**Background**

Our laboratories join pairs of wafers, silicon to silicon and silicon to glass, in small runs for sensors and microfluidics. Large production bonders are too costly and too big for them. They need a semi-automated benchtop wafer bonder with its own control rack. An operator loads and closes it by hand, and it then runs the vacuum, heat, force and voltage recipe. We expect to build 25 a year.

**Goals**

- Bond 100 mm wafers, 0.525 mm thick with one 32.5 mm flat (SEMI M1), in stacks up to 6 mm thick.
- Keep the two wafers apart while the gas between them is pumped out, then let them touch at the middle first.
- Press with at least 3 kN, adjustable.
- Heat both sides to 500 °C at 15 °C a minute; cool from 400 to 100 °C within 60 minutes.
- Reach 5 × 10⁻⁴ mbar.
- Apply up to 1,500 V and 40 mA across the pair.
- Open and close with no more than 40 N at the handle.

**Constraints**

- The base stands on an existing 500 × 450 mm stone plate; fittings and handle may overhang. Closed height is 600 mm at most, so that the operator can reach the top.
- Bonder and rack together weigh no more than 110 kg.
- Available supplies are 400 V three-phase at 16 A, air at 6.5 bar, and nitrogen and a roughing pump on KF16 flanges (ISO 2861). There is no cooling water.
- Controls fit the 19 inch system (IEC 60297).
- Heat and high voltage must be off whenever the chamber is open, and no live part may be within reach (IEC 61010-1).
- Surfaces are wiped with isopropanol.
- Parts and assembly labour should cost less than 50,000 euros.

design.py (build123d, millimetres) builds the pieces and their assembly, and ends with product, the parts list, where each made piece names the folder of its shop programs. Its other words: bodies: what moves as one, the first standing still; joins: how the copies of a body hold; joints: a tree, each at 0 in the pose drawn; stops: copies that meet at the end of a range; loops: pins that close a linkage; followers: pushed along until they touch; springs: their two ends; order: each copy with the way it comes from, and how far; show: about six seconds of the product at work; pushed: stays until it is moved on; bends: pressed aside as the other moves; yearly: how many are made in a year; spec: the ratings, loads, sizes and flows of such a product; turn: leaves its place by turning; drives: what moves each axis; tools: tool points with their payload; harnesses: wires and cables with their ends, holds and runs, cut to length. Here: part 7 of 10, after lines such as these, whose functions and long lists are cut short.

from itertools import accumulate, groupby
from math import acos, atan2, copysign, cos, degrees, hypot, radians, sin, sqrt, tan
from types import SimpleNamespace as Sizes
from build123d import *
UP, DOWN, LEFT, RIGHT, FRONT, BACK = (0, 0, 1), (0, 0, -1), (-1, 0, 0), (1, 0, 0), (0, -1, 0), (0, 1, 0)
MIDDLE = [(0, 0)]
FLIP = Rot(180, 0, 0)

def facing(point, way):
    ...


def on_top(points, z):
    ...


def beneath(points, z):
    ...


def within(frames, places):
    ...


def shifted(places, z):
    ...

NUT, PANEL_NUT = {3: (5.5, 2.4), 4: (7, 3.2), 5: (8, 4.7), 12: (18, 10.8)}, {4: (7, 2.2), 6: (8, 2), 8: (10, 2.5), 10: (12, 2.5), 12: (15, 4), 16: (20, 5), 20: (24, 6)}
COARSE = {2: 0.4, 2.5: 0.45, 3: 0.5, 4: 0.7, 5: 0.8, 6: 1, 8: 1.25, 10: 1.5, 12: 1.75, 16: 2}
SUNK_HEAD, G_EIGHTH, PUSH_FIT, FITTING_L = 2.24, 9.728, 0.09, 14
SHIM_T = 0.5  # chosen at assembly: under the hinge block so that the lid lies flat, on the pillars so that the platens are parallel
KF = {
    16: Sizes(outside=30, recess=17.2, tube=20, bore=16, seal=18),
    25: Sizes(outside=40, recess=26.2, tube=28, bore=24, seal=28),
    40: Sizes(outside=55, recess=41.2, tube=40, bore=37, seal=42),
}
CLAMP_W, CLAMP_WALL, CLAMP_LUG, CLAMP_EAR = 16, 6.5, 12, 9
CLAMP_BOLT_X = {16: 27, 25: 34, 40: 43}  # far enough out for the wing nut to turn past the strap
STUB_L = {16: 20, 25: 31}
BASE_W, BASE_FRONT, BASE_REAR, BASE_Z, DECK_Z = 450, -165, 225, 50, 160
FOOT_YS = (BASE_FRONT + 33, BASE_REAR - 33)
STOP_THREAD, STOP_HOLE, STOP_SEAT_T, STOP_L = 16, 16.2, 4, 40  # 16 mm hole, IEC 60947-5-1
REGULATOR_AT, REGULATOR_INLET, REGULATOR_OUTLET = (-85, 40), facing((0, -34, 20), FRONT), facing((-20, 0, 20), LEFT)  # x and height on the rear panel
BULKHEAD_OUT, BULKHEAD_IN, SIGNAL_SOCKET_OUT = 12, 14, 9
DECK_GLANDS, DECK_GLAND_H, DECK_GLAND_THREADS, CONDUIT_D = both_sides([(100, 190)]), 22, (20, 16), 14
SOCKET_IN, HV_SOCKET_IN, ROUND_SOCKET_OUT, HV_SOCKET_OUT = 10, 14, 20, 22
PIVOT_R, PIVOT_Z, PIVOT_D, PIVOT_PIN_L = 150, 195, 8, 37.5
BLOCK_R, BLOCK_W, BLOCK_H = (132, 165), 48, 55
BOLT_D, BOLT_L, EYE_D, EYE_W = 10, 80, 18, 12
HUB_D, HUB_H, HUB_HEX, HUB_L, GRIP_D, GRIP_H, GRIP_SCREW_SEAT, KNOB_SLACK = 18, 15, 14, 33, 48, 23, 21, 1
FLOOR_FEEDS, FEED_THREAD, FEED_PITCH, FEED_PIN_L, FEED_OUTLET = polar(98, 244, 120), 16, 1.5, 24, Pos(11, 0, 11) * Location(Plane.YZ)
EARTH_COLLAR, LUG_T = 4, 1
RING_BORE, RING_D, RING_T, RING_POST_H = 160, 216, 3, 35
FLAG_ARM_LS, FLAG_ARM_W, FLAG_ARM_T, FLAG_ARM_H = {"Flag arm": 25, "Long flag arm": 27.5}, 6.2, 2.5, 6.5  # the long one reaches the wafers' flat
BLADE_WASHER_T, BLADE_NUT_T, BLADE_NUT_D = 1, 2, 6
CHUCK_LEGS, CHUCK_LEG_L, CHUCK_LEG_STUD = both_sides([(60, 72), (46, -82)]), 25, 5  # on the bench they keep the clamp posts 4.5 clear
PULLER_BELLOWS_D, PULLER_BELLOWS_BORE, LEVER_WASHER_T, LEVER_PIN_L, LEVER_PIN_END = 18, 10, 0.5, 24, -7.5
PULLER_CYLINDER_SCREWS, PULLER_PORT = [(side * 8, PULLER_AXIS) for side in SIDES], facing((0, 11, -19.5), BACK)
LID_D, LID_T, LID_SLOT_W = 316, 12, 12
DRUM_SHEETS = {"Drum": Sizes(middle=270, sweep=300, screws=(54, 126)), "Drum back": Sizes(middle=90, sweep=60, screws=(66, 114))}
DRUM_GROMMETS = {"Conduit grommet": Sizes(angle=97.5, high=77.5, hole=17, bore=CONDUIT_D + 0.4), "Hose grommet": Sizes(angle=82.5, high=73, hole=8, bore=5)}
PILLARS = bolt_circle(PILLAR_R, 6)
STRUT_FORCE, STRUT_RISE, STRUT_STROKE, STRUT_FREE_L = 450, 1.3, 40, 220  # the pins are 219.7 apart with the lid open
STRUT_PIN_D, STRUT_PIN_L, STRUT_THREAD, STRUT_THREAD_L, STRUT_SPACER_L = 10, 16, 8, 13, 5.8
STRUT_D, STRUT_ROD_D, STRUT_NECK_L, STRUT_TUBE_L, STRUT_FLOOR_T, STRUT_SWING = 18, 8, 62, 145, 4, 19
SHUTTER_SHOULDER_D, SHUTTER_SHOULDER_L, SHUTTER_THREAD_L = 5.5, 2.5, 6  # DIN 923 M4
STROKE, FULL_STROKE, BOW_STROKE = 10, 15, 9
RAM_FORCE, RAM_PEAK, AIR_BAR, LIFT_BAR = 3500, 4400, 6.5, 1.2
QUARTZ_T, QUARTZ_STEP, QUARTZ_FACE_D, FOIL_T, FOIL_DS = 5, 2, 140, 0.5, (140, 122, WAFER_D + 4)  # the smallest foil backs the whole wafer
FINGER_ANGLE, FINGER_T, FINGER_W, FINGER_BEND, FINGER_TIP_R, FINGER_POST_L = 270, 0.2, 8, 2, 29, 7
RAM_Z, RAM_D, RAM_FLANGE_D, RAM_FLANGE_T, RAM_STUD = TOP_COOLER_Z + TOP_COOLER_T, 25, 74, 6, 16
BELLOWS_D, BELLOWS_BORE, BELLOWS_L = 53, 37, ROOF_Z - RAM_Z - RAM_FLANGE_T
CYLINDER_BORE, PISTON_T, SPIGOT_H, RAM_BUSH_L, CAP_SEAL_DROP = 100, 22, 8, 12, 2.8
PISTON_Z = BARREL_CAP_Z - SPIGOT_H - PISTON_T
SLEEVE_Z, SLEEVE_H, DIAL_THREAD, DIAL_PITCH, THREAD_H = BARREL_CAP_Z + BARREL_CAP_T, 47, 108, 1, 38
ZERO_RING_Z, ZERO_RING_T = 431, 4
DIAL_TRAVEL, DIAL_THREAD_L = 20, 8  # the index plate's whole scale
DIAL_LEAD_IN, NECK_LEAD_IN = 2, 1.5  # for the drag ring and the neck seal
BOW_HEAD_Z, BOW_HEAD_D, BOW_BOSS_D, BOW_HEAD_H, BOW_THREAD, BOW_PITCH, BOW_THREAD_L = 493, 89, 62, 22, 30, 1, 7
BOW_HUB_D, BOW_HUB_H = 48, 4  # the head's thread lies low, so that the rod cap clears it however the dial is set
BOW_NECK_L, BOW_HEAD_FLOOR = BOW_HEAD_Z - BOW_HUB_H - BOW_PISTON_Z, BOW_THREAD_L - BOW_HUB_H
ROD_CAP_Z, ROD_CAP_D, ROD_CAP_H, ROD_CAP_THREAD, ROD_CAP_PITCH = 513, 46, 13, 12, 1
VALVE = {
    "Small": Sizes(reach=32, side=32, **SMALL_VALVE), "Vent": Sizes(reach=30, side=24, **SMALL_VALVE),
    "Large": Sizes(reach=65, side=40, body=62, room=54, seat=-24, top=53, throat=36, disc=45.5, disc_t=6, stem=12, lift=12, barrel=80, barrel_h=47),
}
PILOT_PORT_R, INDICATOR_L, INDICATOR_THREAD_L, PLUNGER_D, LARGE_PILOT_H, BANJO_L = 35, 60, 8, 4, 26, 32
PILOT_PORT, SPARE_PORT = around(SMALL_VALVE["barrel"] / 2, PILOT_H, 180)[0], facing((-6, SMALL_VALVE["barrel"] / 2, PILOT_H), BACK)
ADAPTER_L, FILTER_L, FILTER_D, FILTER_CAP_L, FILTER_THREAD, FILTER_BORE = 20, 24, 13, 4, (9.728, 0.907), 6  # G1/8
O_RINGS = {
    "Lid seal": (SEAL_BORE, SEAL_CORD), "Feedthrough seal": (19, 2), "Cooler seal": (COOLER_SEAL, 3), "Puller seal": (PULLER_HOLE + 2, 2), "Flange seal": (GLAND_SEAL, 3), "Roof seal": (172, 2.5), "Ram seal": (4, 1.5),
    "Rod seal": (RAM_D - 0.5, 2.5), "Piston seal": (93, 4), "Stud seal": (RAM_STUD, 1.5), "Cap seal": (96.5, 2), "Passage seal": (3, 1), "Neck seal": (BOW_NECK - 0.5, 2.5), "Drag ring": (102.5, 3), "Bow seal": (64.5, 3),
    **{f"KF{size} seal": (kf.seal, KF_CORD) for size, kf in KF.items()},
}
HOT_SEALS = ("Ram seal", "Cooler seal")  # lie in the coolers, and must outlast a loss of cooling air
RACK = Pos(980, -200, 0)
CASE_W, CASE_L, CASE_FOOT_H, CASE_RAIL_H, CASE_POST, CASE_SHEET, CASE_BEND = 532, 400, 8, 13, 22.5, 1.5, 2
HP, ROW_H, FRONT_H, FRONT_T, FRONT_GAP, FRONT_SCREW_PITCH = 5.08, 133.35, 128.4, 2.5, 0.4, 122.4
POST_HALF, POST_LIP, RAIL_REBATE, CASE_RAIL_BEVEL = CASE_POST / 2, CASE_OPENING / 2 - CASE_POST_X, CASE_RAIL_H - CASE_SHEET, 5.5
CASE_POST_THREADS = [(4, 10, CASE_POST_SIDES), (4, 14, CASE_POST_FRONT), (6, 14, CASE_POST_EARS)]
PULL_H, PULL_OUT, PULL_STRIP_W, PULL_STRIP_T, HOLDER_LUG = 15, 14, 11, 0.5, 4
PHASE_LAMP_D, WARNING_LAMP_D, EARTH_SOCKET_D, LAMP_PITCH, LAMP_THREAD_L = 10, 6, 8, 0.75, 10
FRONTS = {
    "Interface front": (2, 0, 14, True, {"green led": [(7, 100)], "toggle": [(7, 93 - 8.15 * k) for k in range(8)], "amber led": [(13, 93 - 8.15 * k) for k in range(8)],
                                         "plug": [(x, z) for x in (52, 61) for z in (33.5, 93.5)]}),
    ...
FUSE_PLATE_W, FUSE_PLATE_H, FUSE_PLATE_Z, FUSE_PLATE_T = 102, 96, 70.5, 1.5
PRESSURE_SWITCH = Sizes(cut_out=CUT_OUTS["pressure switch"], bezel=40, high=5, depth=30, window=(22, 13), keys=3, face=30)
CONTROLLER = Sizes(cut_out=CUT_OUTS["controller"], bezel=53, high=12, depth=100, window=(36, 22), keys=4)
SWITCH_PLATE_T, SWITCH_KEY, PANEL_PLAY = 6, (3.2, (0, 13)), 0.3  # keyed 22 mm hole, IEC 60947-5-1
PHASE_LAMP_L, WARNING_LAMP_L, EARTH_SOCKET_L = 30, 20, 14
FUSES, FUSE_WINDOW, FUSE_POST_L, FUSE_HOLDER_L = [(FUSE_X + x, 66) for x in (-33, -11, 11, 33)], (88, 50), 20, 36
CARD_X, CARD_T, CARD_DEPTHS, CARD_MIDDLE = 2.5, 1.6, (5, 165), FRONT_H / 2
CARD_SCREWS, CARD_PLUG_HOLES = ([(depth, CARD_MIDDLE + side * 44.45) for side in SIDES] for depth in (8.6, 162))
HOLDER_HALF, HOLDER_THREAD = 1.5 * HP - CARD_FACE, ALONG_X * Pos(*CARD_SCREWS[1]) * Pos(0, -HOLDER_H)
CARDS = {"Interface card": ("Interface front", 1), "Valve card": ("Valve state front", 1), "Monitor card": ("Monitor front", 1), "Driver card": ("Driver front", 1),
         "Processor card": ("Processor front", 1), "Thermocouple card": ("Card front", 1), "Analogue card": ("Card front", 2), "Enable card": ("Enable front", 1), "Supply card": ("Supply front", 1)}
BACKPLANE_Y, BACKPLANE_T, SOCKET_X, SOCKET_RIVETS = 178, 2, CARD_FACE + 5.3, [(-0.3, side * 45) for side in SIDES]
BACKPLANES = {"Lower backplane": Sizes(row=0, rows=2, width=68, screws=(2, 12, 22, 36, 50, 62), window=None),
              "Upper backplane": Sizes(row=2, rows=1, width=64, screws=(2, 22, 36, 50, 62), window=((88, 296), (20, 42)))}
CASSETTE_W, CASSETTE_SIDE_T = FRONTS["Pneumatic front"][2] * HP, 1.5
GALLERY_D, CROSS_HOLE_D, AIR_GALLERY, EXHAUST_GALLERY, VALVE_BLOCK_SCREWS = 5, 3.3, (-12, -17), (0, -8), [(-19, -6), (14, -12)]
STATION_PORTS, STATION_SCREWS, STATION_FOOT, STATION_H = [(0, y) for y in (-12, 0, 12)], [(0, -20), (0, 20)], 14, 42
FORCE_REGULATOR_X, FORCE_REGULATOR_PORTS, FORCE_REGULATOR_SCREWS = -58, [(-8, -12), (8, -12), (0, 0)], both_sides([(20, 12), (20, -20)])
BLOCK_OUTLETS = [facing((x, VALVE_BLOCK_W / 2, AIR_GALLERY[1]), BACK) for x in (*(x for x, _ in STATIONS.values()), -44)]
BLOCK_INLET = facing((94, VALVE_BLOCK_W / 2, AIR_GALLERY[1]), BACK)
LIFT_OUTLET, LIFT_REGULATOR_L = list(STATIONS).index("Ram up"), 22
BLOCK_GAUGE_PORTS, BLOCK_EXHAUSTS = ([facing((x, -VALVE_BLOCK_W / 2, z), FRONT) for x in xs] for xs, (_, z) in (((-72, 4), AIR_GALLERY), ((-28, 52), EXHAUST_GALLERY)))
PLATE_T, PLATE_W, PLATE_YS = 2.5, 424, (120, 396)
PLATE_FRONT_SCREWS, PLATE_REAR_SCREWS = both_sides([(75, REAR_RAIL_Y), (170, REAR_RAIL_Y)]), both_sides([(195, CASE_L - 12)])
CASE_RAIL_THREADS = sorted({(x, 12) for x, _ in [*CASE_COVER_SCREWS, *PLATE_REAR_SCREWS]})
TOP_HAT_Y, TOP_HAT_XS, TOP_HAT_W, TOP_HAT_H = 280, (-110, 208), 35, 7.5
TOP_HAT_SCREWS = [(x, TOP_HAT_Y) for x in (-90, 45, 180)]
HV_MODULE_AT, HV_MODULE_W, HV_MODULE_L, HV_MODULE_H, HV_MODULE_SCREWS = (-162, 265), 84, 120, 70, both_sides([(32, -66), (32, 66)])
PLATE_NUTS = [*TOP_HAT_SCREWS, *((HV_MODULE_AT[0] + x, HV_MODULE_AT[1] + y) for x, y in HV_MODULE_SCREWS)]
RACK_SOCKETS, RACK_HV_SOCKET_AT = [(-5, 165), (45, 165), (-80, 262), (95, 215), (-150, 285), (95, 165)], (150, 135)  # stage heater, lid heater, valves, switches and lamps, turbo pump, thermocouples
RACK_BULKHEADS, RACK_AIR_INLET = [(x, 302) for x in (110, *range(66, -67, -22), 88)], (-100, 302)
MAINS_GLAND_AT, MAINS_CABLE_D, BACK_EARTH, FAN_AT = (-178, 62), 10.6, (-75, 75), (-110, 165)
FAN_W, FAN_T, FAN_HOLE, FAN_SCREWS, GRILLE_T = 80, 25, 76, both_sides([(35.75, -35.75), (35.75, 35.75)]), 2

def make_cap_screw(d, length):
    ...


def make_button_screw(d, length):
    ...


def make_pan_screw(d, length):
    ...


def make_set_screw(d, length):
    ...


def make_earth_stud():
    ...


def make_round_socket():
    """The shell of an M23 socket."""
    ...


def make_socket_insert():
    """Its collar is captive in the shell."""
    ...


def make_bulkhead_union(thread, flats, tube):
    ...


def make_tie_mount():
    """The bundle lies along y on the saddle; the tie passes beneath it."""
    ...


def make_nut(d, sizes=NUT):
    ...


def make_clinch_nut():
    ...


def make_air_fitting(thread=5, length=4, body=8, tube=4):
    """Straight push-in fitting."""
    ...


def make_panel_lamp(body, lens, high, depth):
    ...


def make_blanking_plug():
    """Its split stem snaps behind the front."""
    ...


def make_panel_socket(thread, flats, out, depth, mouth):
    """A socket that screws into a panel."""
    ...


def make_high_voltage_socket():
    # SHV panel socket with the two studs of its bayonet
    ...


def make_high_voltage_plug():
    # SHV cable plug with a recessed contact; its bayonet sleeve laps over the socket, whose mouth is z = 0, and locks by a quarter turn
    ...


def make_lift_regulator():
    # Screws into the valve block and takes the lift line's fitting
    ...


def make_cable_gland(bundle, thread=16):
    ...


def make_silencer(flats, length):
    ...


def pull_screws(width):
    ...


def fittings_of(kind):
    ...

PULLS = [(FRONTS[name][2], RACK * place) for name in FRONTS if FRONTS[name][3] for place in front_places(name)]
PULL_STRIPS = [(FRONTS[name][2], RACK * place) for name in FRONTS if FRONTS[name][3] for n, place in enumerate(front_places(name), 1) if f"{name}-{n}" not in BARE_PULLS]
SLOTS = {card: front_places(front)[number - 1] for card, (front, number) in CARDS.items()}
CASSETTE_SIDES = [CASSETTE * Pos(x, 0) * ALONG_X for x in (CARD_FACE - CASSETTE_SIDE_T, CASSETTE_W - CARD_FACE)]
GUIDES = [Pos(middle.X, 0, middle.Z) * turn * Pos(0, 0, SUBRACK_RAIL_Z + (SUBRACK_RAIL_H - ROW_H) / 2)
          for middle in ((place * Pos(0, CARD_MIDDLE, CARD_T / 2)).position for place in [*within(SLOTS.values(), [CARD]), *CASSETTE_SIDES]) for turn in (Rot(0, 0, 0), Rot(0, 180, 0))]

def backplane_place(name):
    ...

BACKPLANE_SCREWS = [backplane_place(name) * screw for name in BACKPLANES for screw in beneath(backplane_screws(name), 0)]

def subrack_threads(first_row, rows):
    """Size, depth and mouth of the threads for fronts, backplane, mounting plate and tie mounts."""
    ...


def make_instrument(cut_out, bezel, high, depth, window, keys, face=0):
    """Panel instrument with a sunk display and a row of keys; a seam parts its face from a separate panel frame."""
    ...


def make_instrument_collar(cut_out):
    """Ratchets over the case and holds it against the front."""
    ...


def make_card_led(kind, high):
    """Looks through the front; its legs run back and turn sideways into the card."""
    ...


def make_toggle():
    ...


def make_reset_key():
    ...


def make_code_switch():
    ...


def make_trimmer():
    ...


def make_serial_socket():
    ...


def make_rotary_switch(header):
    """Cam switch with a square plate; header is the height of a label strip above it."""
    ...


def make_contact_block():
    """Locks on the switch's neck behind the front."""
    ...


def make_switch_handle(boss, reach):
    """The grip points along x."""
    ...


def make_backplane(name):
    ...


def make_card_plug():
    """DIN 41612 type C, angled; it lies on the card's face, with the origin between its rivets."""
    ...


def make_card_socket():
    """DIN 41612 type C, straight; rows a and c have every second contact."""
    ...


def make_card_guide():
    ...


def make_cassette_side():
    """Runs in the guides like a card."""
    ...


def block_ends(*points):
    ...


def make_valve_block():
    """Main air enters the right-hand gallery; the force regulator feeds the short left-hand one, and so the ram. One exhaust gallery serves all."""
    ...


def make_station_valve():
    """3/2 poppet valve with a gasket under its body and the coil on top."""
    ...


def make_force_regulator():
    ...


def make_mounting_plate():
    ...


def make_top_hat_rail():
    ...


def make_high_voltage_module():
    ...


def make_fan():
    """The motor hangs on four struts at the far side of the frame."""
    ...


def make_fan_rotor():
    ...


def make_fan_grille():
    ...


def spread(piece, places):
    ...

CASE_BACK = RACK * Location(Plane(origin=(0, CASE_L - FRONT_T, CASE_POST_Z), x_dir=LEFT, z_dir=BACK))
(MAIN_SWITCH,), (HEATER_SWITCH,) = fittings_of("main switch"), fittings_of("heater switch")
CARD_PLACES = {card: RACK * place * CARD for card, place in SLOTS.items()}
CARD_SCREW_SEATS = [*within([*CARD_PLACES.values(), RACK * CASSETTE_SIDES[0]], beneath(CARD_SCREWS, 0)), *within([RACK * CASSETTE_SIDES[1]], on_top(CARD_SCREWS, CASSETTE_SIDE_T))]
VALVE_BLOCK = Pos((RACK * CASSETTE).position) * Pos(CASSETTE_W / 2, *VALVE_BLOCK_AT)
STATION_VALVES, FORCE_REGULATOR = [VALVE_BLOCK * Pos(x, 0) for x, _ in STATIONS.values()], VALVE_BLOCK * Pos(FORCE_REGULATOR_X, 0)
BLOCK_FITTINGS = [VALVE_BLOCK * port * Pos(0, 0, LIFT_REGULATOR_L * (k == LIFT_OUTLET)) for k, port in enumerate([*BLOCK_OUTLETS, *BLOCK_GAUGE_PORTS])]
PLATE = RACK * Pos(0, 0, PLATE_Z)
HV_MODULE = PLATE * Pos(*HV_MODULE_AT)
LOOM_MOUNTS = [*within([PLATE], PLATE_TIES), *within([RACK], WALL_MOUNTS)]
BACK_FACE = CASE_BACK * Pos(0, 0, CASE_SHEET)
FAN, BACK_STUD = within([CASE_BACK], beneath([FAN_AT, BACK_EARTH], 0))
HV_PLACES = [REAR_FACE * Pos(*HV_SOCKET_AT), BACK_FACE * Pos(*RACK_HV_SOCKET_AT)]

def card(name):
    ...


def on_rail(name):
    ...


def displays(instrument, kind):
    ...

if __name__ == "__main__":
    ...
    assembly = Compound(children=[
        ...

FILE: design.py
        *spread(make_instrument(**vars(PRESSURE_SWITCH)), fittings_of("pressure switch")),  # Pressure switch
        *displays(PRESSURE_SWITCH, "pressure switch"),  # Pressure switch display
        *spread(make_instrument_collar(PRESSURE_SWITCH.cut_out), fittings_of("pressure switch")),  # Pressure switch collar
        *spread(make_instrument(**vars(CONTROLLER)), fittings_of("controller")),  # Controller
        *displays(CONTROLLER, "controller"),  # Controller display
        *spread(make_instrument_collar(CONTROLLER.cut_out), fittings_of("controller")),  # Controller collar
        *spread(make_card_led("green led", 1.5), fittings_of("green led")),  # Green led
        *spread(make_card_led("monitor led", 1.5), fittings_of("monitor led")),  # Monitor led
        *spread(make_card_led("amber led", 1.5), fittings_of("amber led")),  # Amber led
        *spread(make_card_led("lamp", 4), fittings_of("lamp")),  # Lamp
        *spread(make_panel_lamp(PHASE_LAMP_D, 14, 4, PHASE_LAMP_L), fittings_of("phase lamp")),  # Phase lamp
        *spread(make_panel_lamp(WARNING_LAMP_D, 9, 5, WARNING_LAMP_L), fittings_of("warning lamp")),  # Warning lamp
        *spread(make_nut(PHASE_LAMP_D, PANEL_NUT), within(fittings_of("phase lamp"), beneath(MIDDLE, -FRONT_T))),  # Large lamp nut
        *spread(make_nut(WARNING_LAMP_D, PANEL_NUT), within(fittings_of("warning lamp"), beneath(MIDDLE, -FRONT_T))),  # Small lamp nut
        *spread(make_blanking_plug(), fittings_of("plug")),  # Plug
        *spread(make_panel_socket(EARTH_SOCKET_D, 10, 6, EARTH_SOCKET_L, 4), fittings_of("earth socket")),  # Earth socket
        *spread(make_nut(EARTH_SOCKET_D, PANEL_NUT), within(fittings_of("earth socket"), beneath(MIDDLE, -FRONT_T))),  # Socket nut
        *spread(make_toggle(), fittings_of("toggle")),  # Toggle
        *spread(make_code_switch(), fittings_of("code switch")),  # Code switch
        *spread(make_trimmer(), fittings_of("trimmer")),  # Trimmer
        *spread(make_reset_key(), fittings_of("reset")),  # Reset
        *spread(make_serial_socket(), fittings_of("serial")),  # Serial
        MAIN_SWITCH * make_rotary_switch(0),  # Main switch-1
        MAIN_SWITCH * make_contact_block(),  # Main switch block-1
        MAIN_SWITCH * Pos(0, 0, SWITCH_PLATE_T + 0.2) * make_switch_handle(30, 34),  # Main switch handle-1
        HEATER_SWITCH * make_rotary_switch(14),  # Heater switch-1
        HEATER_SWITCH * make_contact_block(),  # Heater switch block-1
        HEATER_SWITCH * Pos(0, 0, SWITCH_PLATE_T + 0.2) * Rot(0, 0, -90) * make_switch_handle(29, 24),  # Heater switch handle-1

        card("Interface card"),  # Interface card-1
        card("Valve card"),  # Valve card-1
        card("Monitor card"),  # Monitor card-1
        card("Driver card"),  # Driver card-1
        card("Processor card"),  # Processor card-1
        card("Thermocouple card"),  # Thermocouple card-1
        card("Analogue card"),  # Analogue card-1
        card("Enable card"),  # Enable card-1
        card("Supply card"),  # Supply card-1
        *spread(make_card_plug(), within(CARD_PLACES.values(), [Pos(CARD_PLUG_HOLES[0][0], CARD_MIDDLE, CARD_T)])),  # Card plug
        *spread(make_pan_screw(2.5, 6), CARD_SCREW_SEATS),  # Card screw
        *spread(make_pan_screw(2.5, 6), [*shifted(fittings_of("fuse post"), FUSE_PLATE_T), *within(fittings_of("fuse post"), beneath(MIDDLE, -FUSE_POST_L - FUSE_PLATE_T))]),  # Card screw
        *spread(make_card_guide(), within([RACK], GUIDES)),  # Card guide
        RACK * backplane_place("Lower backplane") * make_backplane("Lower backplane"),  # Lower backplane-1
        RACK * backplane_place("Upper backplane") * make_backplane("Upper backplane"),  # Upper backplane-1
        *spread(make_card_socket(), [RACK * place * Pos(SOCKET_X, CARD_MIDDLE, -BACKPLANE_Y) for place in SLOTS.values()]),  # Card socket
        *spread(make_pan_screw(2.5, 8), within([RACK], BACKPLANE_SCREWS)),  # Backplane screw

        *spread(make_cassette_side(), within([RACK], CASSETTE_SIDES)),  # Cassette side
        VALVE_BLOCK * make_valve_block(),  # Valve block-1
        *spread(make_set_screw(6, 5), shifted(within([VALVE_BLOCK], block_ends(AIR_GALLERY, EXHAUST_GALLERY)), -0.5)),  # Gallery plug
        *spread(make_station_valve(), [STATION_VALVES[0], *STATION_VALVES[2:]]),  # Station valve
        STATION_VALVES[1] * make_station_valve(),  # Lift valve-1
        FORCE_REGULATOR * make_force_regulator(),  # Force regulator-1
        *spread(make_cap_screw(3, 20), [*within(STATION_VALVES, on_top(STATION_SCREWS, STATION_FOOT)), *within([FORCE_REGULATOR], on_top(FORCE_REGULATOR_SCREWS, STATION_FOOT))]),  # Station screw
        *spread(make_air_fitting(), BLOCK_FITTINGS),  # Air fitting
        VALVE_BLOCK * BLOCK_OUTLETS[LIFT_OUTLET] * make_lift_regulator(),  # Lift regulator-1
        VALVE_BLOCK * BLOCK_INLET * make_air_fitting(G_EIGHTH, 6, 13, 6),  # Inlet fitting-1
        *spread(make_silencer(10, 17), within([VALVE_BLOCK], BLOCK_EXHAUSTS)),  # Silencer

        PLATE * make_mounting_plate(),  # Mounting plate-1
        *spread(make_clinch_nut(), within([PLATE], beneath(PLATE_NUTS, -PLATE_T))),  # Clinch nut
        *spread(make_button_screw(4, 8), within([PLATE], [*beneath(PLATE_FRONT_SCREWS, -PLATE_T), *on_top(PLATE_REAR_SCREWS, 0)])),  # Mounting screw
        PLATE * Pos(0, TOP_HAT_Y) * make_top_hat_rail(),  # Top-hat rail-1
        *spread(make_button_screw(4, 8), [*within([PLATE], on_top(TOP_HAT_SCREWS, 1)), *within([HV_MODULE], on_top(HV_MODULE_SCREWS, 2))]),  # Mounting screw
        *spread(make_button_screw(4, 8), shifted(within([VALVE_BLOCK], block_ends(*VALVE_BLOCK_SCREWS)), CASSETTE_SIDE_T)),  # Mounting screw
        *on_rail("End clamp"),  # End clamp
        *on_rail("Phase terminals"),  # Phase terminals
        *on_rail("Control terminals"),  # Control terminals
        *on_rail("Neutral terminals"),  # Neutral terminals
        *on_rail("Earth terminals"),  # Earth terminals
        *on_rail("Contactor"),  # Contactor
        *on_rail("Solid-state relay"),  # Solid-state relay
        *on_rail("Power supply"),  # Power supply
        HV_MODULE * make_high_voltage_module(),  # High-voltage module-1
        *spread(make_tie_mount(), LOOM_MOUNTS),  # Tie mount
        *spread(make_button_screw(3, 6), shifted(LOOM_MOUNTS, 2)),  # Mount screw
        *spread(make_round_socket(), within([BACK_FACE], on_top(RACK_SOCKETS, 0))),  # Round socket
        *spread(make_socket_insert(), within([BACK_FACE], on_top(RACK_SOCKETS, 0))),  # Socket insert
        BACK_FACE * Pos(*RACK_HV_SOCKET_AT) * make_high_voltage_socket(),  # High-voltage socket-2
        *spread(make_high_voltage_plug(), shifted(HV_PLACES, HV_SOCKET_OUT)),  # High-voltage plug
        *spread(make_bulkhead_union(12, 14, 4), within([BACK_FACE], on_top(RACK_BULKHEADS, 0))),  # Bulkhead union
        BACK_FACE * Pos(*RACK_AIR_INLET) * make_bulkhead_union(16, 19, 6),  # Air inlet-1
        BACK_FACE * Pos(*MAINS_GLAND_AT) * make_cable_gland(MAINS_CABLE_D, 20),  # Mains gland-1
        *spread(make_nut(20, PANEL_NUT), within([CASE_BACK], beneath([*RACK_SOCKETS, MAINS_GLAND_AT], 0))),  # Large panel nut
        *spread(make_nut(12, PANEL_NUT), within([CASE_BACK], beneath([RACK_HV_SOCKET_AT, *RACK_BULKHEADS], 0))),  # Small panel nut
        CASE_BACK * Pos(*RACK_AIR_INLET) * FLIP * make_nut(16, PANEL_NUT),  # Inlet nut-1
        BACK_STUD * make_earth_stud(),  # Earth stud-4
        BACK_STUD * Pos(0, 0, EARTH_COLLAR + LUG_T) * make_nut(4),  # Earth nut-4
        BACK_FACE * Pos(*BACK_EARTH) * make_nut(4, PANEL_NUT),  # Stud nut-1
        FAN * make_fan(),  # Fan-1
        FAN * make_fan_rotor(),  # Fan rotor-1
        BACK_FACE * Pos(*FAN_AT) * make_fan_grille(),  # Grille-1
        *spread(make_button_screw(4, 35), within([BACK_FACE * Pos(*FAN_AT)], on_top(FAN_SCREWS, GRILLE_T))),  # Grille screw
        *spread(make_nut(4), within([FAN], on_top(FAN_SCREWS, FAN_T))),  # Grille nut
    ])


# ---------------------------------------------------------------- product: pieces

ALU, ALU_SHEET, STAINLESS, VACUUM_STEEL, TURNING_STEEL, STRIP = (
    "aluminium 6061-T6", "aluminium 5052-H32", "stainless steel 304", "stainless steel 304L", "stainless steel 303", "stainless spring steel 301")
BRIGHT, SATIN, ANODISED, BLACK = "chrome", "stainless steel", "aluminium", "black plastic"
HOT_STRIP = "nickel alloy 625"  # stays springy at 550 C


def made(name, material, finish, *threads, **more):
    return name, {"folder": name.lower().replace(" ", "_"), "material": material, "finish": finish, **({"threads": list(threads)} if threads else {}), **more}


def bought(name, what, finish, grams, *threads, **more):
    return name, {"bought": what, "finish": finish, "grams": grams, **({"threads": list(threads)} if threads else {}), **more}


def thread(is_male, d, z0, z1, pitch, at):
    ends = [list((at * Pos(0, 0, z)).position) for z in (z0, z1)]
    return {"male": is_male, "d": d, "pitch": pitch or COARSE[d], "from": ends[0], "to": ends[1]}


def male(d, z0, z1, pitch=None, at=Pos()):
    return thread(True, d, z0, z1, pitch, at)


def female(d, z0, z1, pitch=None, at=Pos()):
    return thread(False, d, z0, z1, pitch, at)


def small_valve_pieces(word):
    unit = f"bellows-sealed angle valve KF16, {VALVE[word].reach} x {VALVE[word].side}, air opens, spring shuts, 4 to 7 bar"
    return [
        bought(f"{word} valve body", unit, ANODISED, 190, *(female(3, 0, -6, at=port) for port in (PILOT_PORT, SPARE_PORT))),
        bought(f"{word} poppet", unit, SATIN, 30, material=VACUUM_STEEL), bought(f"{word} valve cap", unit, "#1f4a94 paint", 10),
    ]


def flange_pieces(size):
    clamp, bolt = f"hinged clamp KF{size}", facing((CLAMP_BOLT_X[size], 0, 0), BACK)
    finish = "#26262a paint" if size == 40 else ANODISED
    return [
        bought(f"KF{size} ring", f"centring ring KF{size}", SATIN, round(size / 4), material=STAINLESS),
        bought(f"KF{size} clamp jaw", clamp, finish, 12 + size, male(5, 2, CLAMP_EAR + 12, at=bolt)),
        bought(f"KF{size} clamp strap", clamp, finish, 8 + size),
    ]


SCREWS = {
    "ISO4762 M3x8": ["Key screw"], "ISO4762 M3x10": ["Puller cylinder screw"], "ISO4762 M3x12": ["Index screw"], "ISO4762 M4x5": ["Handle screw"],
    "ISO4762 M4x10": ["Elbow screw"], "ISO4762 M4x12": ["Bracket screw", "Flange screw"], "ISO4762 M4x20": ["Puller screw"],
    "ISO4762 M4x45": ["Sleeve screw"], "ISO4762 M5x65": ["Roof screw"], "ISO4762 M6x20": ["Arm screw"], "ISO4762 M6x25": ["Hanger screw", "Pillar screw"],
    "ISO4762 M6x80": ["Barrel screw"], "ISO4762 M8x25": ["Deck screw"], "ISO4762 M8x35": ["Block screw"],
    "ISO7380 M3x4": ["Liner screw"], "ISO7380 M3x6": ["Mount screw"], "ISO7380 M3x8": ["Bottom screw", "Drum screw"],
    "ISO7380 M4x8": ["Grip screw", "Mounting screw"], "ISO7380 M6x12": ["Subrack screw"], "ISO4026 M3x6": ["Probe screw"], "ISO4032 M4": ["Earth nut", "Grille nut"], "ISO4032 M5": ["Locating nut"],
    "ISO10642 M2.5x10": ["Keeper screw"], "ISO10642 M2.5x14": ["Cover screw"], "ISO10642 M4x16": ["Yoke front screw"], "ISO10642 M6x14": ["Yoke screw"],
    "ISO7045 M2x5": ["Clamp screw"], "ISO7045 M2.5x6": ["Card screw"], "ISO7045 M2.5x8": ["Front screw", "Pull screw", "Holder screw", "Backplane screw"],
    "ISO7045 M2.5x12": ["Long pull screw"], "ISO4762 M3x20": ["Station screw"], "ISO4026 M6x5": ["Gallery plug"], "CLINCH M4": ["Clinch nut"], "ISO7380 M4x35": ["Grille screw"], "ISO4035 M4": ["Stud nut"],
    "ISO7045 M6x12": ["Tab screw"], "ISO4026 M2.5x6": ["Zero screw"], "ISO4026 M6x10": ["Hinge set screw"], "ISO4032 M3": ["Liner nut"], "DIN315 M5": ["Wing nut"],
    "ISO2338 3x24": ["Lever pin"],
}
VENTED_SCREWS = {"Cooler screw": ("cap", 5, 20), "Heater screw": ("cap", 4, 25), "Stage screw": ("button head", 4, 8), "Clip screw": ("button head", 3, 6),
                 "Finger screw": ("button head", 3, 4), "Sheath screw": ("flat head", 3, 5), "Earth screw": ("button head", 4, 6), "Guide screw": ("button head", 3, 5)}
STOP_UNIT, LID_SWITCH_UNIT = "emergency stop switch 16 mm, 24 V 2 A, two break contacts", "plunger safety switch 24 V 2 A"
HINGE_SWITCH_UNIT = "roller plunger safety switch 24 V 2 A, positive-opening break contact, IEC 60947-5-1"
PULLER_UNIT = "air cylinder, bore 10, stroke 4, spring extended, with clevis"
GAS_SPRING_UNIT = f"gas spring {STRUT_ROD_D}/{STRUT_D}, stroke {STRUT_STROKE}, {STRUT_FREE_L} between eyes, {STRUT_FORCE} N, progression {STRUT_RISE}, oil damped"
LARGE_VALVE_UNIT = "bellows-sealed angle valve DN40, KF40 and weld port, with position indicator, air opens, spring shuts, 4 to 7 bar"
GAUGE_UNIT, TURBO_UNIT = "wide-range vacuum gauge KF25, 24 V 2 W", "turbomolecular pump KF40, 35 l/s, 24 V 100 W motor"
FORELINE_UNIT, FILTER_UNIT = "solenoid angle valve KF16, 24 V 8 W", "vent filter and silencer G1/8, sintered"
DRIVE_UNIT, PRESSURE_UNIT, CONTROLLER_UNIT = "turbo pump drive 3 U 21 HP, 230 V 100 W", "digital pressure switch 1 MPa, 24 V 1 W", "PID controller 48 x 48, 24 V 4 W"
MAIN_SWITCH_UNIT, HEATER_SWITCH_UNIT = "rotary isolator switch 3-pole 400 V 20 A", "rotary cam switch 2-pole 400 V 16 A"
CASE_UNIT = f"19 inch desktop case 9 U x {CASE_L}, aluminium, with screwed covers and sides"
FAN_UNIT, ROUND_SOCKET_UNIT = "fan 80 x 25, 24 V 2 W motor", "M23 panel socket"

PIECES = dict([
    made("Deck", ALU, BRIGHT),
    *(made(wall, ALU, BRIGHT, *(female(12, 0, 28, at=Pos(0, y)) for y in FOOT_YS)) for wall in ("Left wall", "Right wall")),
    made("Front panel", STAINLESS, SATIN),
    made("Rear panel", STAINLESS, SATIN),
    made("Bottom panel", ALU_SHEET, ANODISED),
    made("Chamber floor", VACUUM_STEEL, SATIN),
    made("Chamber wall", VACUUM_STEEL, SATIN),
    made("Chamber flange", VACUUM_STEEL, SATIN),
    made("Pump tube", VACUUM_STEEL, BRIGHT),
    made("Seal keeper", STAINLESS, SATIN),
    made("Liner", STAINLESS, SATIN),

    made("Clamp block", STAINLESS, BRIGHT, female(6, -14, -BLOCK_W / 2, at=facing((0, 0, PIVOT_Z - DECK_Z), BACK))),
    made("Pivot pin", TURNING_STEEL, SATIN, male(6, -PIVOT_PIN_L, 1 - BLOCK_W)),
    made("Swing bolt", TURNING_STEEL, SATIN, male(BOLT_D, BOLT_L - 30, BOLT_L)),
    made("Knob hub", "bronze CuAl10", SATIN, female(BOLT_D, 0, HUB_L - 7)),
    made("Bottom cooler", STAINLESS, BRIGHT),
    *(made(name, "ceramic machinable", "white plastic") for name in ("Insulator", "Insulator post")),
    made("Heater plate", STAINLESS, SATIN),
    made("Terminal potting", "cast epoxy", "#d8d2c0 plastic"),
    made("Stage ring", STAINLESS, SATIN),
    made("Probe spring", STAINLESS, SATIN),
    made("Locating pin", STAINLESS, SATIN, male(5, 0, -10)),
    made("Puller housing", VACUUM_STEEL, SATIN),
    made("Puller lever", VACUUM_STEEL, SATIN),
    made("Lever collar", VACUUM_STEEL, SATIN),
    made("Puller bracket", ALU, ANODISED),
    made("Chuck frame", STAINLESS, SATIN),
    made("Chuck insert", "stainless steel 420", "bronze"),
    made("Flag slider", "bronze CuAl10", SATIN),
    *(made(name, STAINLESS, SATIN) for name in ("Flag guide", "Flag post", *FLAG_ARM_LS)),
    made("Flag spring", HOT_STRIP, SATIN, flexible=True),
    made("Flag blade", STRIP, SATIN),
    made("Clamp post", STAINLESS, SATIN),
    made("Clamp spring", "stainless steel 17-4PH", SATIN),
    made("Clamp arm", STAINLESS, SATIN),
    made("Clamping glass", "quartz glass", "clear"),
    made("Electrode", "graphite", "#3a3a3c plastic"),
    made("Electrode plug", "graphite", "#3a3a3c plastic"),
    made("Electrode leaf", STRIP, SATIN),
    made("Hinge block", ALU, BRIGHT),
    made("Hinge shim", STAINLESS, SATIN),
    made("Hinge pin", TURNING_STEEL, SATIN),
    made("Hinge arm", STAINLESS, SATIN),
    made("Strut hanger", ALU, ANODISED),
    made("Slot shutter", "acetal (POM)", BLACK),
    made("Lid", VACUUM_STEEL, BRIGHT, *(female(6, LID_T, LID_T - 8, at=Pos(x, y)) for x, y in PILLARS)),
    made("Cup wall", VACUUM_STEEL, SATIN),
    made("Cup roof", VACUUM_STEEL, SATIN),
    made("Lid cover", STAINLESS, SATIN),
    made("Handle yoke", ALU, SATIN),
    made("Handle tube", STAINLESS, SATIN),
    made("Handle sleeve", "rubber EPDM", "black rubber"),
    made("Pillar", TURNING_STEEL, SATIN, male(6, 0, -7)),
    *(made(name, STAINLESS, BRIGHT) for name in DRUM_SHEETS),
    made("Top plate", STAINLESS, BRIGHT),
    made("Ram", VACUUM_STEEL, SATIN, male(RAM_STUD, PISTON_Z - RAM_Z + PISTON_T - 2, PISTON_Z - RAM_Z + PISTON_T + 16)),
    made("Bellows flange", VACUUM_STEEL, SATIN),
    *(made(name, ALU, "aluminium") for name in ("Top cooler", "Cooler lid")),  # polished and left bare, to reflect the heat
    made("Ram key", "bronze CuAl10", "bronze"),
    made("Pressure insert", "quartz glass", "clear"),
    made("Insert clip", STAINLESS, SATIN),
    made("Contact finger", HOT_STRIP, SATIN, flexible=True),
    made("Bow pin", "ceramic machinable", "white plastic"),
    made("Bow spring", STAINLESS, SATIN),
    made("Cylinder barrel", ALU, ANODISED),
    made("Cylinder cap", ALU, ANODISED),
    made("Piston", ALU, ANODISED),
    made("Tail rod", TURNING_STEEL, SATIN, female(RAM_STUD, 0, 18), male(ROD_CAP_THREAD, ROD_CAP_Z - PISTON_Z - PISTON_T, ROD_CAP_Z - PISTON_Z - PISTON_T + 7, ROD_CAP_PITCH)),
    made("Thread sleeve", "bronze CuSn12", "bronze", male(DIAL_THREAD, 0, THREAD_H, DIAL_PITCH)),
    made("Bow piston", ALU, ANODISED, male(BOW_THREAD, BOW_NECK_L, BOW_NECK_L + BOW_THREAD_L, BOW_PITCH)),
    made("Bow head", ALU, ANODISED, female(BOW_THREAD, -BOW_HUB_H, BOW_HEAD_FLOOR, BOW_PITCH)),
    made("Rod cap", ALU, ANODISED, female(ROD_CAP_THREAD, 0, 8, ROD_CAP_PITCH)),
    made("Zero ring", ALU, ANODISED, female(DIAL_THREAD, 0, ZERO_RING_T, DIAL_PITCH)),
    made("Dial", ALU, ANODISED, female(DIAL_THREAD, DIAL_LEAD_IN, DIAL_THREAD_L, DIAL_PITCH)),
    made("Index plate", ALU, ANODISED),
    made("Manifold", VACUUM_STEEL, SATIN),
    made("Service elbow", VACUUM_STEEL, SATIN),
    made("Purge orifice", VACUUM_STEEL, SATIN),
    *(piece for size in KF for piece in flange_pieces(size)),
    made("Case back", ALU_SHEET, "#c9c9c6 paint"),
    *(made(name, ALU_SHEET, ANODISED) for name in [*FRONTS, "Fuse plate", "Fuse carrier", "Cassette side", "Mounting plate"]),
    made("Valve block", ALU, ANODISED),
    *(made(name, "FR4", "green plastic") for name in [*CARDS, *BACKPLANES]),

    *((name, {"bought": size, "finish": SATIN}) for size, names in SCREWS.items() for name in names),
    *((name, {"bought": f"ORING {inside:g}x{cord:g}", "material": "rubber FFKM" if name in HOT_SEALS else "rubber FKM"}) for name, (inside, cord) in O_RINGS.items()),
    *(bought(name, f"vented {head} screw M{d}x{length}, stainless, silver plated", SATIN, round(d * d * (length + 2 * d) / 180, 1), male(d, 0, -length)) for name, (head, d, length) in VENTED_SCREWS.items()),
    ("Panel screw", {"bought": "ISO7380 M5x12", "finish": "blackened steel"}),
    ("Foot nut", {"bought": "ISO4032 M12", "finish": "brass"}),
    ("Case foot", {"bought": "FOOT 20x8"}),
    bought("Levelling foot", "levelling foot M12, pad 50", "brass", 220, male(12, 32, BASE_Z + 24)),
    bought("Deck cap", "cover cap 18", "black rubber", 0.8, material="rubber EPDM"),
    bought("Stop legend", "legend plate 42", "#e0b020 plastic", 1),
    bought("Stop switch", STOP_UNIT, BLACK, 14, male(STOP_THREAD, 0, -12, 1)),
    bought("Stop nut", "lock nut M16x1, plastic", BLACK, 1, female(STOP_THREAD, 0, PANEL_NUT[STOP_THREAD][1], 1)),
    bought("Stop button", STOP_UNIT, "#c0202c plastic", 5),
    bought("Status lamp", "press-in panel LED 6 mm with solder tags, 24 V 0.3 W", "#20a050 plastic", 2),
    bought("Air regulator", "air regulator G1/8, 10 bar, with gauge", "dark grey plastic", 190, male(20, 0, -12, 1.5), female(G_EIGHTH, 0, -8, 0.907, REGULATOR_OUTLET)),
    bought("Air distributor", "push-in distributor G1/8 to four 4 mm tubes", BLACK, 18, male(G_EIGHTH, 0, -6, 0.907)),
    bought("Cable gland", "conduit gland M20x1.5 for conduit 10 x 14", SATIN, 32, male(DECK_GLAND_THREADS[0], 0, -9, 1.5)),
    *(bought(name, f"silicone grommet for a hole of {grommet.hole}", "black rubber", grommet.hole / 16, material="silicone") for name, grommet in DRUM_GROMMETS.items()),
    bought("Hose gland", "cable gland M16x1.5, 5 to 10 mm", SATIN, 20, male(16, 0, -9, 1.5)),
    bought("Round socket", ROUND_SOCKET_UNIT, SATIN, 37, male(20, 0, -10, 1.5)),
    bought("Socket insert", ROUND_SOCKET_UNIT, BLACK, 8),
    bought("High-voltage socket", "SHV panel socket 5 kV", SATIN, 18, male(12, 0, -14, 1)),
    bought("High-voltage plug", "SHV cable plug 5 kV", SATIN, 22),
    bought("Bulkhead union", "push-in bulkhead union for 4 mm tube", SATIN, 14, male(12, 0, -14, 1)),
    bought("Signal socket", "M8 panel socket, 4 pins", SATIN, 6, male(8, 0, -10, 0.5)),
    bought("Large panel nut", "lock nut M20x1.5", SATIN, 9, female(20, 0, PANEL_NUT[20][1], 1.5)),
    bought("Small panel nut", "lock nut M12x1", SATIN, 3, female(12, 0, PANEL_NUT[12][1], 1)),
    bought("Air fitting", "push-in fitting M5 for 4 mm tube", SATIN, 3, male(5, 0, -4)),
    *(bought(f"{kind} feedthrough", f"vacuum feedthrough M16, {rating}", SATIN, 55, male(FEED_THREAD, 0, -10, FEED_PITCH))
      for kind, rating in (("Power", "2 pins 500 V 10 A"), ("Thermocouple", "3 pairs type K"), ("High-voltage", "1 pin 5 kV"))),
    bought("Thermal cut-out", "bimetal thermal cut-out 180 C, 250 V 10 A, manual reset", "white plastic", 7),
    bought("Relief valve", "vacuum-tight pressure relief valve M16, stainless, bore 8, opens at 0.1 bar", SATIN, 85, male(FEED_THREAD, 0, -10, FEED_PITCH)),
    bought("Heater thermocouple", "mineral-insulated duplex thermocouple type K, 3 mm", SATIN, 5, material=STAINLESS),
    bought("Chuck thermocouple", "mineral-insulated thermocouple type K, 3 mm reduced to 1 mm, with flat tip", SATIN, 5, material=STAINLESS),
    bought("Earth stud", "earth stud M4 with toothed collar", "brass", 3, male(4, 0, -4.5), male(4, EARTH_COLLAR, EARTH_COLLAR + 8)),
    bought("Tie mount", "screw-on cable tie mount, aluminium", ANODISED, 2.5),
    bought("Cooling fitting", "stainless compression fitting M5 for 4 mm tube, metal seal, 260 C", SATIN, 5, male(5, 0, -4), material="stainless steel 316"),
    bought("Cooling silencer", "sintered silencer M5, short", "brass", 3, male(5, 0, -4)),
    bought("Lever washer", "bronze thrust washer 3.1 x 5.4 x 0.5", "bronze", 0.07, material="phosphor bronze"),
    bought("Buffer screw", "nylon buffer screw M3x7", "white plastic", 0.3, male(3, 0, -7)),
    bought("Star grip", "star grip 48, hexagon socket 14", "black plastic", 24, material="bakelite"),
    bought("Heating element", "mineral-insulated heating element 230 V 1000 W", SATIN, 65, material=STAINLESS),
    bought("Stage post", "hexagon spacer M4x35, stainless", SATIN, 11, male(4, 0, -8), female(4, RING_POST_H, RING_POST_H - 9)),
    bought("Chuck leg", f"hexagon spacer M4x{CHUCK_LEG_L}, stainless, vented", SATIN, 8, male(4, 0, -CHUCK_LEG_STUD)),
    bought("Puller cylinder", PULLER_UNIT, ANODISED, 16, female(5, 0, -5, at=PULLER_PORT), *(female(3, 0, -8, at=Pos(0, y)) for y, _ in PULLER_CYLINDER_SCREWS)),
    bought("Puller rod", PULLER_UNIT, SATIN, 7),
    *(bought(name, f"countersunk screw ISO 7046 M{d}x{length}, cross recess, stainless", SATIN, grams, male(d, -d, -length)) for name, d, length, grams in (("Flag screw", 2.5, 12, 0.4), ("Blade screw", 2, 6, 0.15))),
    bought("Blade washer", "countersunk washer M2, 6 x 1, stainless", SATIN, 0.15, material=STAINLESS),
    bought("Blade nut", "slotted round nut M2, 6 x 2, stainless", SATIN, 0.4, female(2, 0, BLADE_NUT_T)),
    bought("Leaf screw", "flat head screw M2x2, stainless", SATIN, 0.1, male(2, 0, -2)),
    bought("Wafer", "wafer 100 x 0.525, SEMI M1", "#5a6070 plastic", 9.5, prop=True),
    bought("Clevis pin", "coiled spring pin ISO 8750 3x8, stainless", SATIN, 0.3),
    bought("Insert pin", "half-length grooved pin ISO 8745 3x20, stainless", SATIN, 1.1, material=TURNING_STEEL),
    bought("Stop pin", "hardened dowel pin ISO 8734 8x120", SATIN, 47, material="bearing steel 100Cr6"),
    bought("Pillar shim", f"shim ring DIN 988 6x12x{SHIM_T}, stainless", SATIN, 0.3, material=STAINLESS),
    bought("Hinge bush", "flanged bronze bush 12 x 14 x 17", "bronze", 7),
    bought("Shutter screw", f"slotted shoulder screw DIN 923 M4, shoulder {SHUTTER_SHOULDER_L} long, stainless", SATIN, 2, male(4, 0, -SHUTTER_THREAD_L)),
    bought("Gas spring rod", GAS_SPRING_UNIT, BRIGHT, 55),
    bought("Gas spring tube", GAS_SPRING_UNIT, "black paint", 85),
    bought("Strut pin", f"shoulder screw ISO 7379 {STRUT_PIN_D}x{STRUT_PIN_L}", SATIN, 25, male(STRUT_THREAD, -STRUT_PIN_L, -STRUT_PIN_L - STRUT_THREAD_L)),
    bought("Strut spacer", f"spacer {STRUT_PIN_D} x 16 x {STRUT_SPACER_L}, stainless", SATIN, 5.5, material=STAINLESS),
    bought("Lid switch", LID_SWITCH_UNIT, BLACK, 25),
    bought("Lid plunger", LID_SWITCH_UNIT, SATIN, 4),
    bought("Hinge switch", HINGE_SWITCH_UNIT, BLACK, 22),
    bought("Hinge plunger", HINGE_SWITCH_UNIT, SATIN, 5),
    bought("Cover spacer", "spacer 2.7 x 5 x 7, stainless", SATIN, 0.8),
    *(bought(name, f"graphite foil disc {d} x {FOIL_T}", "#3a3a3c plastic", round(d * d / 2500, 1), material="graphite") for name, d in zip(("Large foil", "Middle foil", "Small foil"), FOIL_DS)),
    bought("Finger post", "ceramic standoff M3x7, 3 kV", "white plastic", 1.5, male(3, 0, -5), female(3, FINGER_POST_L, 2)),
    bought("Ram bush", "bronze bush 25 x 28 x 12", "bronze", 13),
    bought("Gauge head", GAUGE_UNIT, SATIN, 520),
    bought("Gauge housing", GAUGE_UNIT, "#a4acba plastic", 230),
    bought("Thermal gauge", "thermal vacuum gauge KF16, 24 V 1 W", "#e2e0da plastic", 120),
    bought("Reducer", "reducer nipple KF25 to KF16 x 40", SATIN, 65, material=STAINLESS),
    bought("Tee", "tee KF16", SATIN, 130, material=STAINLESS),
    *(bought(f"KF{size} stub", f"weld stub KF{size} x {length}, 304L", SATIN, {16: 28, 25: 57}[size], material=VACUUM_STEEL) for size, length in STUB_L.items()),
    bought("Ram bellows", f"edge-welded bellows {BELLOWS_D} x {BELLOWS_BORE} with weld rings, 316L, stroke {FULL_STROKE}", SATIN, 55, material="stainless steel 316L"),
    bought("Puller bellows", f"edge-welded bellows {PULLER_BELLOWS_D} x {PULLER_BELLOWS_BORE} with weld rings, 316L, bends 5 degrees", SATIN, 10, material="stainless steel 316L"),
    *(bought(name, f"corrugated stainless hose KF16 x {length}, wall 0.15", SATIN, 40 + length / 5, flexible=True)
      for name, length in (("Purge hose", 600), ("Bypass hose", 700), ("Foreline hose", 350))),
    bought("Small pilot", "3/2 solenoid pilot valve 24 V 1 W", BLACK, 18, male(3, 0, -3)),
    bought("Large pilot", "3/2 solenoid banjo pilot valve 24 V 3 W with plug", BLACK, 105, female(5, 26, 20, at=Pos(-4, 12)), female(5, 0, -6, at=facing((10, 4, 13), RIGHT))),
    bought("Banjo screw", f"banjo screw M5x{BANJO_L} with sealing rings", SATIN, 5, male(5, 8 - BANJO_L, -BANJO_L)),
    bought("Port plug", "blanking screw M3 with seal", "brass", 0.6, male(3, 0, -3)),
    bought("Silencer", "sintered silencer M5", "brass", 6, male(5, 0, -4)),
    bought("Elbow fitting", "push-in elbow M5 for 4 mm tube", SATIN, 9, male(5, 0, -4)),
    *small_valve_pieces("Small"), *small_valve_pieces("Vent"),
    bought("Large valve body", LARGE_VALVE_UNIT, SATIN, 780, material=VACUUM_STEEL),
    bought("Large poppet", LARGE_VALVE_UNIT, SATIN, 190, material=VACUUM_STEEL),
    bought("Large valve barrel", LARGE_VALVE_UNIT, "#18181a paint", 480, *(female(d, 0, -depth, pitch, at=Pos(x, 0, VALVE["Large"].barrel_h)) for d, pitch, depth, x in ((5, 0.8, 9, PILOT_PORT_R), (12, 1, 10, 0)))),
    bought("Position indicator", LARGE_VALVE_UNIT, BLACK, 60, male(12, 0, -INDICATOR_THREAD_L, 1)),
    bought("Turbo case", TURBO_UNIT, ANODISED, 2000),
    bought("Turbo rotor", TURBO_UNIT, ANODISED, 380),
    bought("Foreline valve", FORELINE_UNIT, SATIN, 300),
    bought("Foreline plunger", FORELINE_UNIT, SATIN, 40),
    bought("Foreline coil", FORELINE_UNIT, "#24446e plastic", 140),
    bought("Coil plug", FORELINE_UNIT, "#b4b6a8 plastic", 20),
    bought("Vent adapter", "adapter KF16 to G1/8 female, stainless", SATIN, 34, female(FILTER_THREAD[0], ADAPTER_L, ADAPTER_L - 8, FILTER_THREAD[1]), material=STAINLESS),
    bought("Vent filter", FILTER_UNIT, BLACK, 5, male(FILTER_THREAD[0], 0, -7, FILTER_THREAD[1])),
    bought("Filter cap", FILTER_UNIT, "#2f7fd0 plastic", 2),
    bought("Case post", CASE_UNIT, "#8f8d86 paint", 810, *(female(d, 0, -depth, at=mouth) for d, depth, mouths in CASE_POST_THREADS for mouth in mouths), material="aluminium 6063-T6"),
    bought("Case rail", CASE_UNIT, "#b5a488 paint", 390, *(female(4, 0, RAIL_REBATE, at=Pos(x, y)) for x, y in CASE_RAIL_THREADS), material="aluminium 6063-T6"),
    bought("Case cover", CASE_UNIT, "#c9c9c6 paint", 865, material=ALU_SHEET),
    bought("Case side", CASE_UNIT, "#8f8d86 paint", 630, material=ALU_SHEET),
    *(bought(name, f"19 inch subrack {3 * rows} U 84 HP with handles", ANODISED, 1250 * rows, *(female(d, 0, -depth, at=mouth) for d, depth, mouth in subrack_threads(first, rows)))
      for name, first, rows in (("Lower subrack", 0, 2), ("Upper subrack", 2, 1))),
    *(bought(f"Pull {width}", f"front handle {width} HP", BLACK, width, *(female(2.5, 0, 8, at=Pos(x, y)) for x, y in pull_screws(width))) for width in sorted({w for w, _ in PULLS})),
    *(bought(f"Pull strip {width}", f"self-adhesive identification strip {width} HP", ANODISED, round(width / 13, 1), material=ALU_SHEET) for width in sorted({w for w, _ in PULL_STRIPS})),
    bought("Card holder", "card holder M2.5", "zinc steel", 2, female(2.5, -FRONT_T, -FRONT_T - HOLDER_LUG), female(2.5, -HOLDER_HALF, HOLDER_HALF, at=HOLDER_THREAD)),
    bought("Lower holder", "card holder M2.5, for a handle's screw", "zinc steel", 2, female(2.5, -HOLDER_HALF, HOLDER_HALF, at=HOLDER_THREAD)),
    bought("Card guide", "card guide 160 for 1.6 mm cards", "#a03028 plastic", 6, material="PBT-GF30"),
    bought("Card plug", "DIN 41612 type C male connector, 32 pins, angled", "#b8b8b0 plastic", 9),
    bought("Card socket", "DIN 41612 type C female connector, 32 pins, straight", "#b8b8b0 plastic", 11),
    bought("Pump drive", DRIVE_UNIT, "#d2d5dc paint", 1300),
    bought("Pump display", DRIVE_UNIT, "#74a05e plastic", 10),
    bought("Pump key", DRIVE_UNIT, BLACK, 1),
    bought("Pressure switch", PRESSURE_UNIT, "#e6d4a4 plastic", 45),
    bought("Pressure switch display", PRESSURE_UNIT, "#46504a plastic", 2),
    bought("Pressure switch collar", PRESSURE_UNIT, BLACK, 5),
    bought("Controller", CONTROLLER_UNIT, BLACK, 170),
    bought("Controller display", CONTROLLER_UNIT, "#48484c plastic", 4),
    bought("Controller collar", CONTROLLER_UNIT, BLACK, 8),
    bought("Green led", "LED 3 mm with bent legs, green 10 mA", "#1c7050 plastic", 0.2),
    bought("Monitor led", "LED 3 mm with short bent legs, green 10 mA", "#1c7050 plastic", 0.2),
    bought("Amber led", "LED 3 mm with bent legs, amber 10 mA", "#b08a20 plastic", 0.2),
    bought("Lamp", "LED 10 mm with bent legs, green 20 mA", "#14483a plastic", 1.5),
    bought("Phase lamp", "threaded panel lamp 10 mm, green, 230 V 0.3 W", "#12866e plastic", 6, male(PHASE_LAMP_D, 0, -LAMP_THREAD_L, LAMP_PITCH)),
    bought("Warning lamp", "threaded panel LED 6 mm, red, 24 V 0.3 W", "#e03040 plastic", 2, male(WARNING_LAMP_D, 0, -LAMP_THREAD_L, LAMP_PITCH)),
    *(bought(name, f"lock nut M{d}x{LAMP_PITCH}", SATIN, grams, female(d, 0, PANEL_NUT[d][1], LAMP_PITCH))
      for name, d, grams in (("Large lamp nut", PHASE_LAMP_D, 1), ("Small lamp nut", WARNING_LAMP_D, 0.5), ("Socket nut", EARTH_SOCKET_D, 0.8))),
    bought("Plug", "blanking plug 5", BLACK, 0.2, material="HDPE"),
    bought("Earth socket", "earth socket 4 mm", BLACK, 5, male(EARTH_SOCKET_D, 0, -EARTH_SOCKET_L, LAMP_PITCH)),
    bought("Case screw", "earthing screw M4x8, button head with teeth that cut the paint", SATIN, 1.2, male(4, 0, -8)),
    bought("Toggle", "subminiature toggle switch 24 V 0.4 A, angled", BLACK, 2),
    bought("Code switch", "8-way code switch 24 V 25 mA", "#d03038 plastic", 2),
    bought("Reset", "push key 24 V 50 mA", "#c03030 plastic", 1),
    bought("Serial", "D-sub 9 plug, angled", SATIN, 7),
    bought("Trimmer", "multi-turn trimmer 10k, side adjust", "#24446e plastic", 1),
    bought("Main switch", MAIN_SWITCH_UNIT, "#e4b414 plastic", 25),
    bought("Main switch block", MAIN_SWITCH_UNIT, BLACK, 105),
    bought("Main switch handle", MAIN_SWITCH_UNIT, "#d02c24 plastic", 15),
    bought("Heater switch", HEATER_SWITCH_UNIT, "#d8d8d8 plastic", 25),
    bought("Heater switch block", HEATER_SWITCH_UNIT, BLACK, 85),
    bought("Heater switch handle", HEATER_SWITCH_UNIT, BLACK, 12),
    bought("Fuse post", "self-clinching standoff M2.5x20, tapped through", SATIN, 1.5, female(2.5, 0, -FUSE_POST_L)),
    bought("Fuse holder", "panel fuse holder with fuse 5 x 20, 250 V 6.3 A slow", BLACK, 8, male(12, 0, -12, 1)),
    bought("Holder nut", "lock nut M12x1, plastic", BLACK, 0.5, female(12, 0, PANEL_NUT[12][1], 1)),
    *(bought(name, f"3/2 solenoid valve 15 mm, normally {rest}, flange mounted, 24 V 1.2 W", BLACK, 40) for name, rest in (("Station valve", "closed"), ("Lift valve", "open"))),
    bought("Force regulator", "proportional pressure regulator 0 to 6 bar, flange mounted, 24 V 3 W", "#d2d5dc paint", 220),
    bought("Lift regulator", f"in-line pressure regulator M5, relieving, preset to {LIFT_BAR} bar", "brass", 18, male(5, 0, -4), female(5, LIFT_REGULATOR_L, LIFT_REGULATOR_L - 6)),
    bought("Inlet fitting", "push-in fitting G1/8 for 6 mm tube", SATIN, 11, male(G_EIGHTH, 0, -6, 0.907)),
    bought("Air inlet", "push-in bulkhead union for 6 mm tube", SATIN, 26, male(16, 0, -BULKHEAD_IN, 1)),
    bought("Inlet nut", "lock nut M16x1", SATIN, 6, female(16, 0, PANEL_NUT[16][1], 1)),
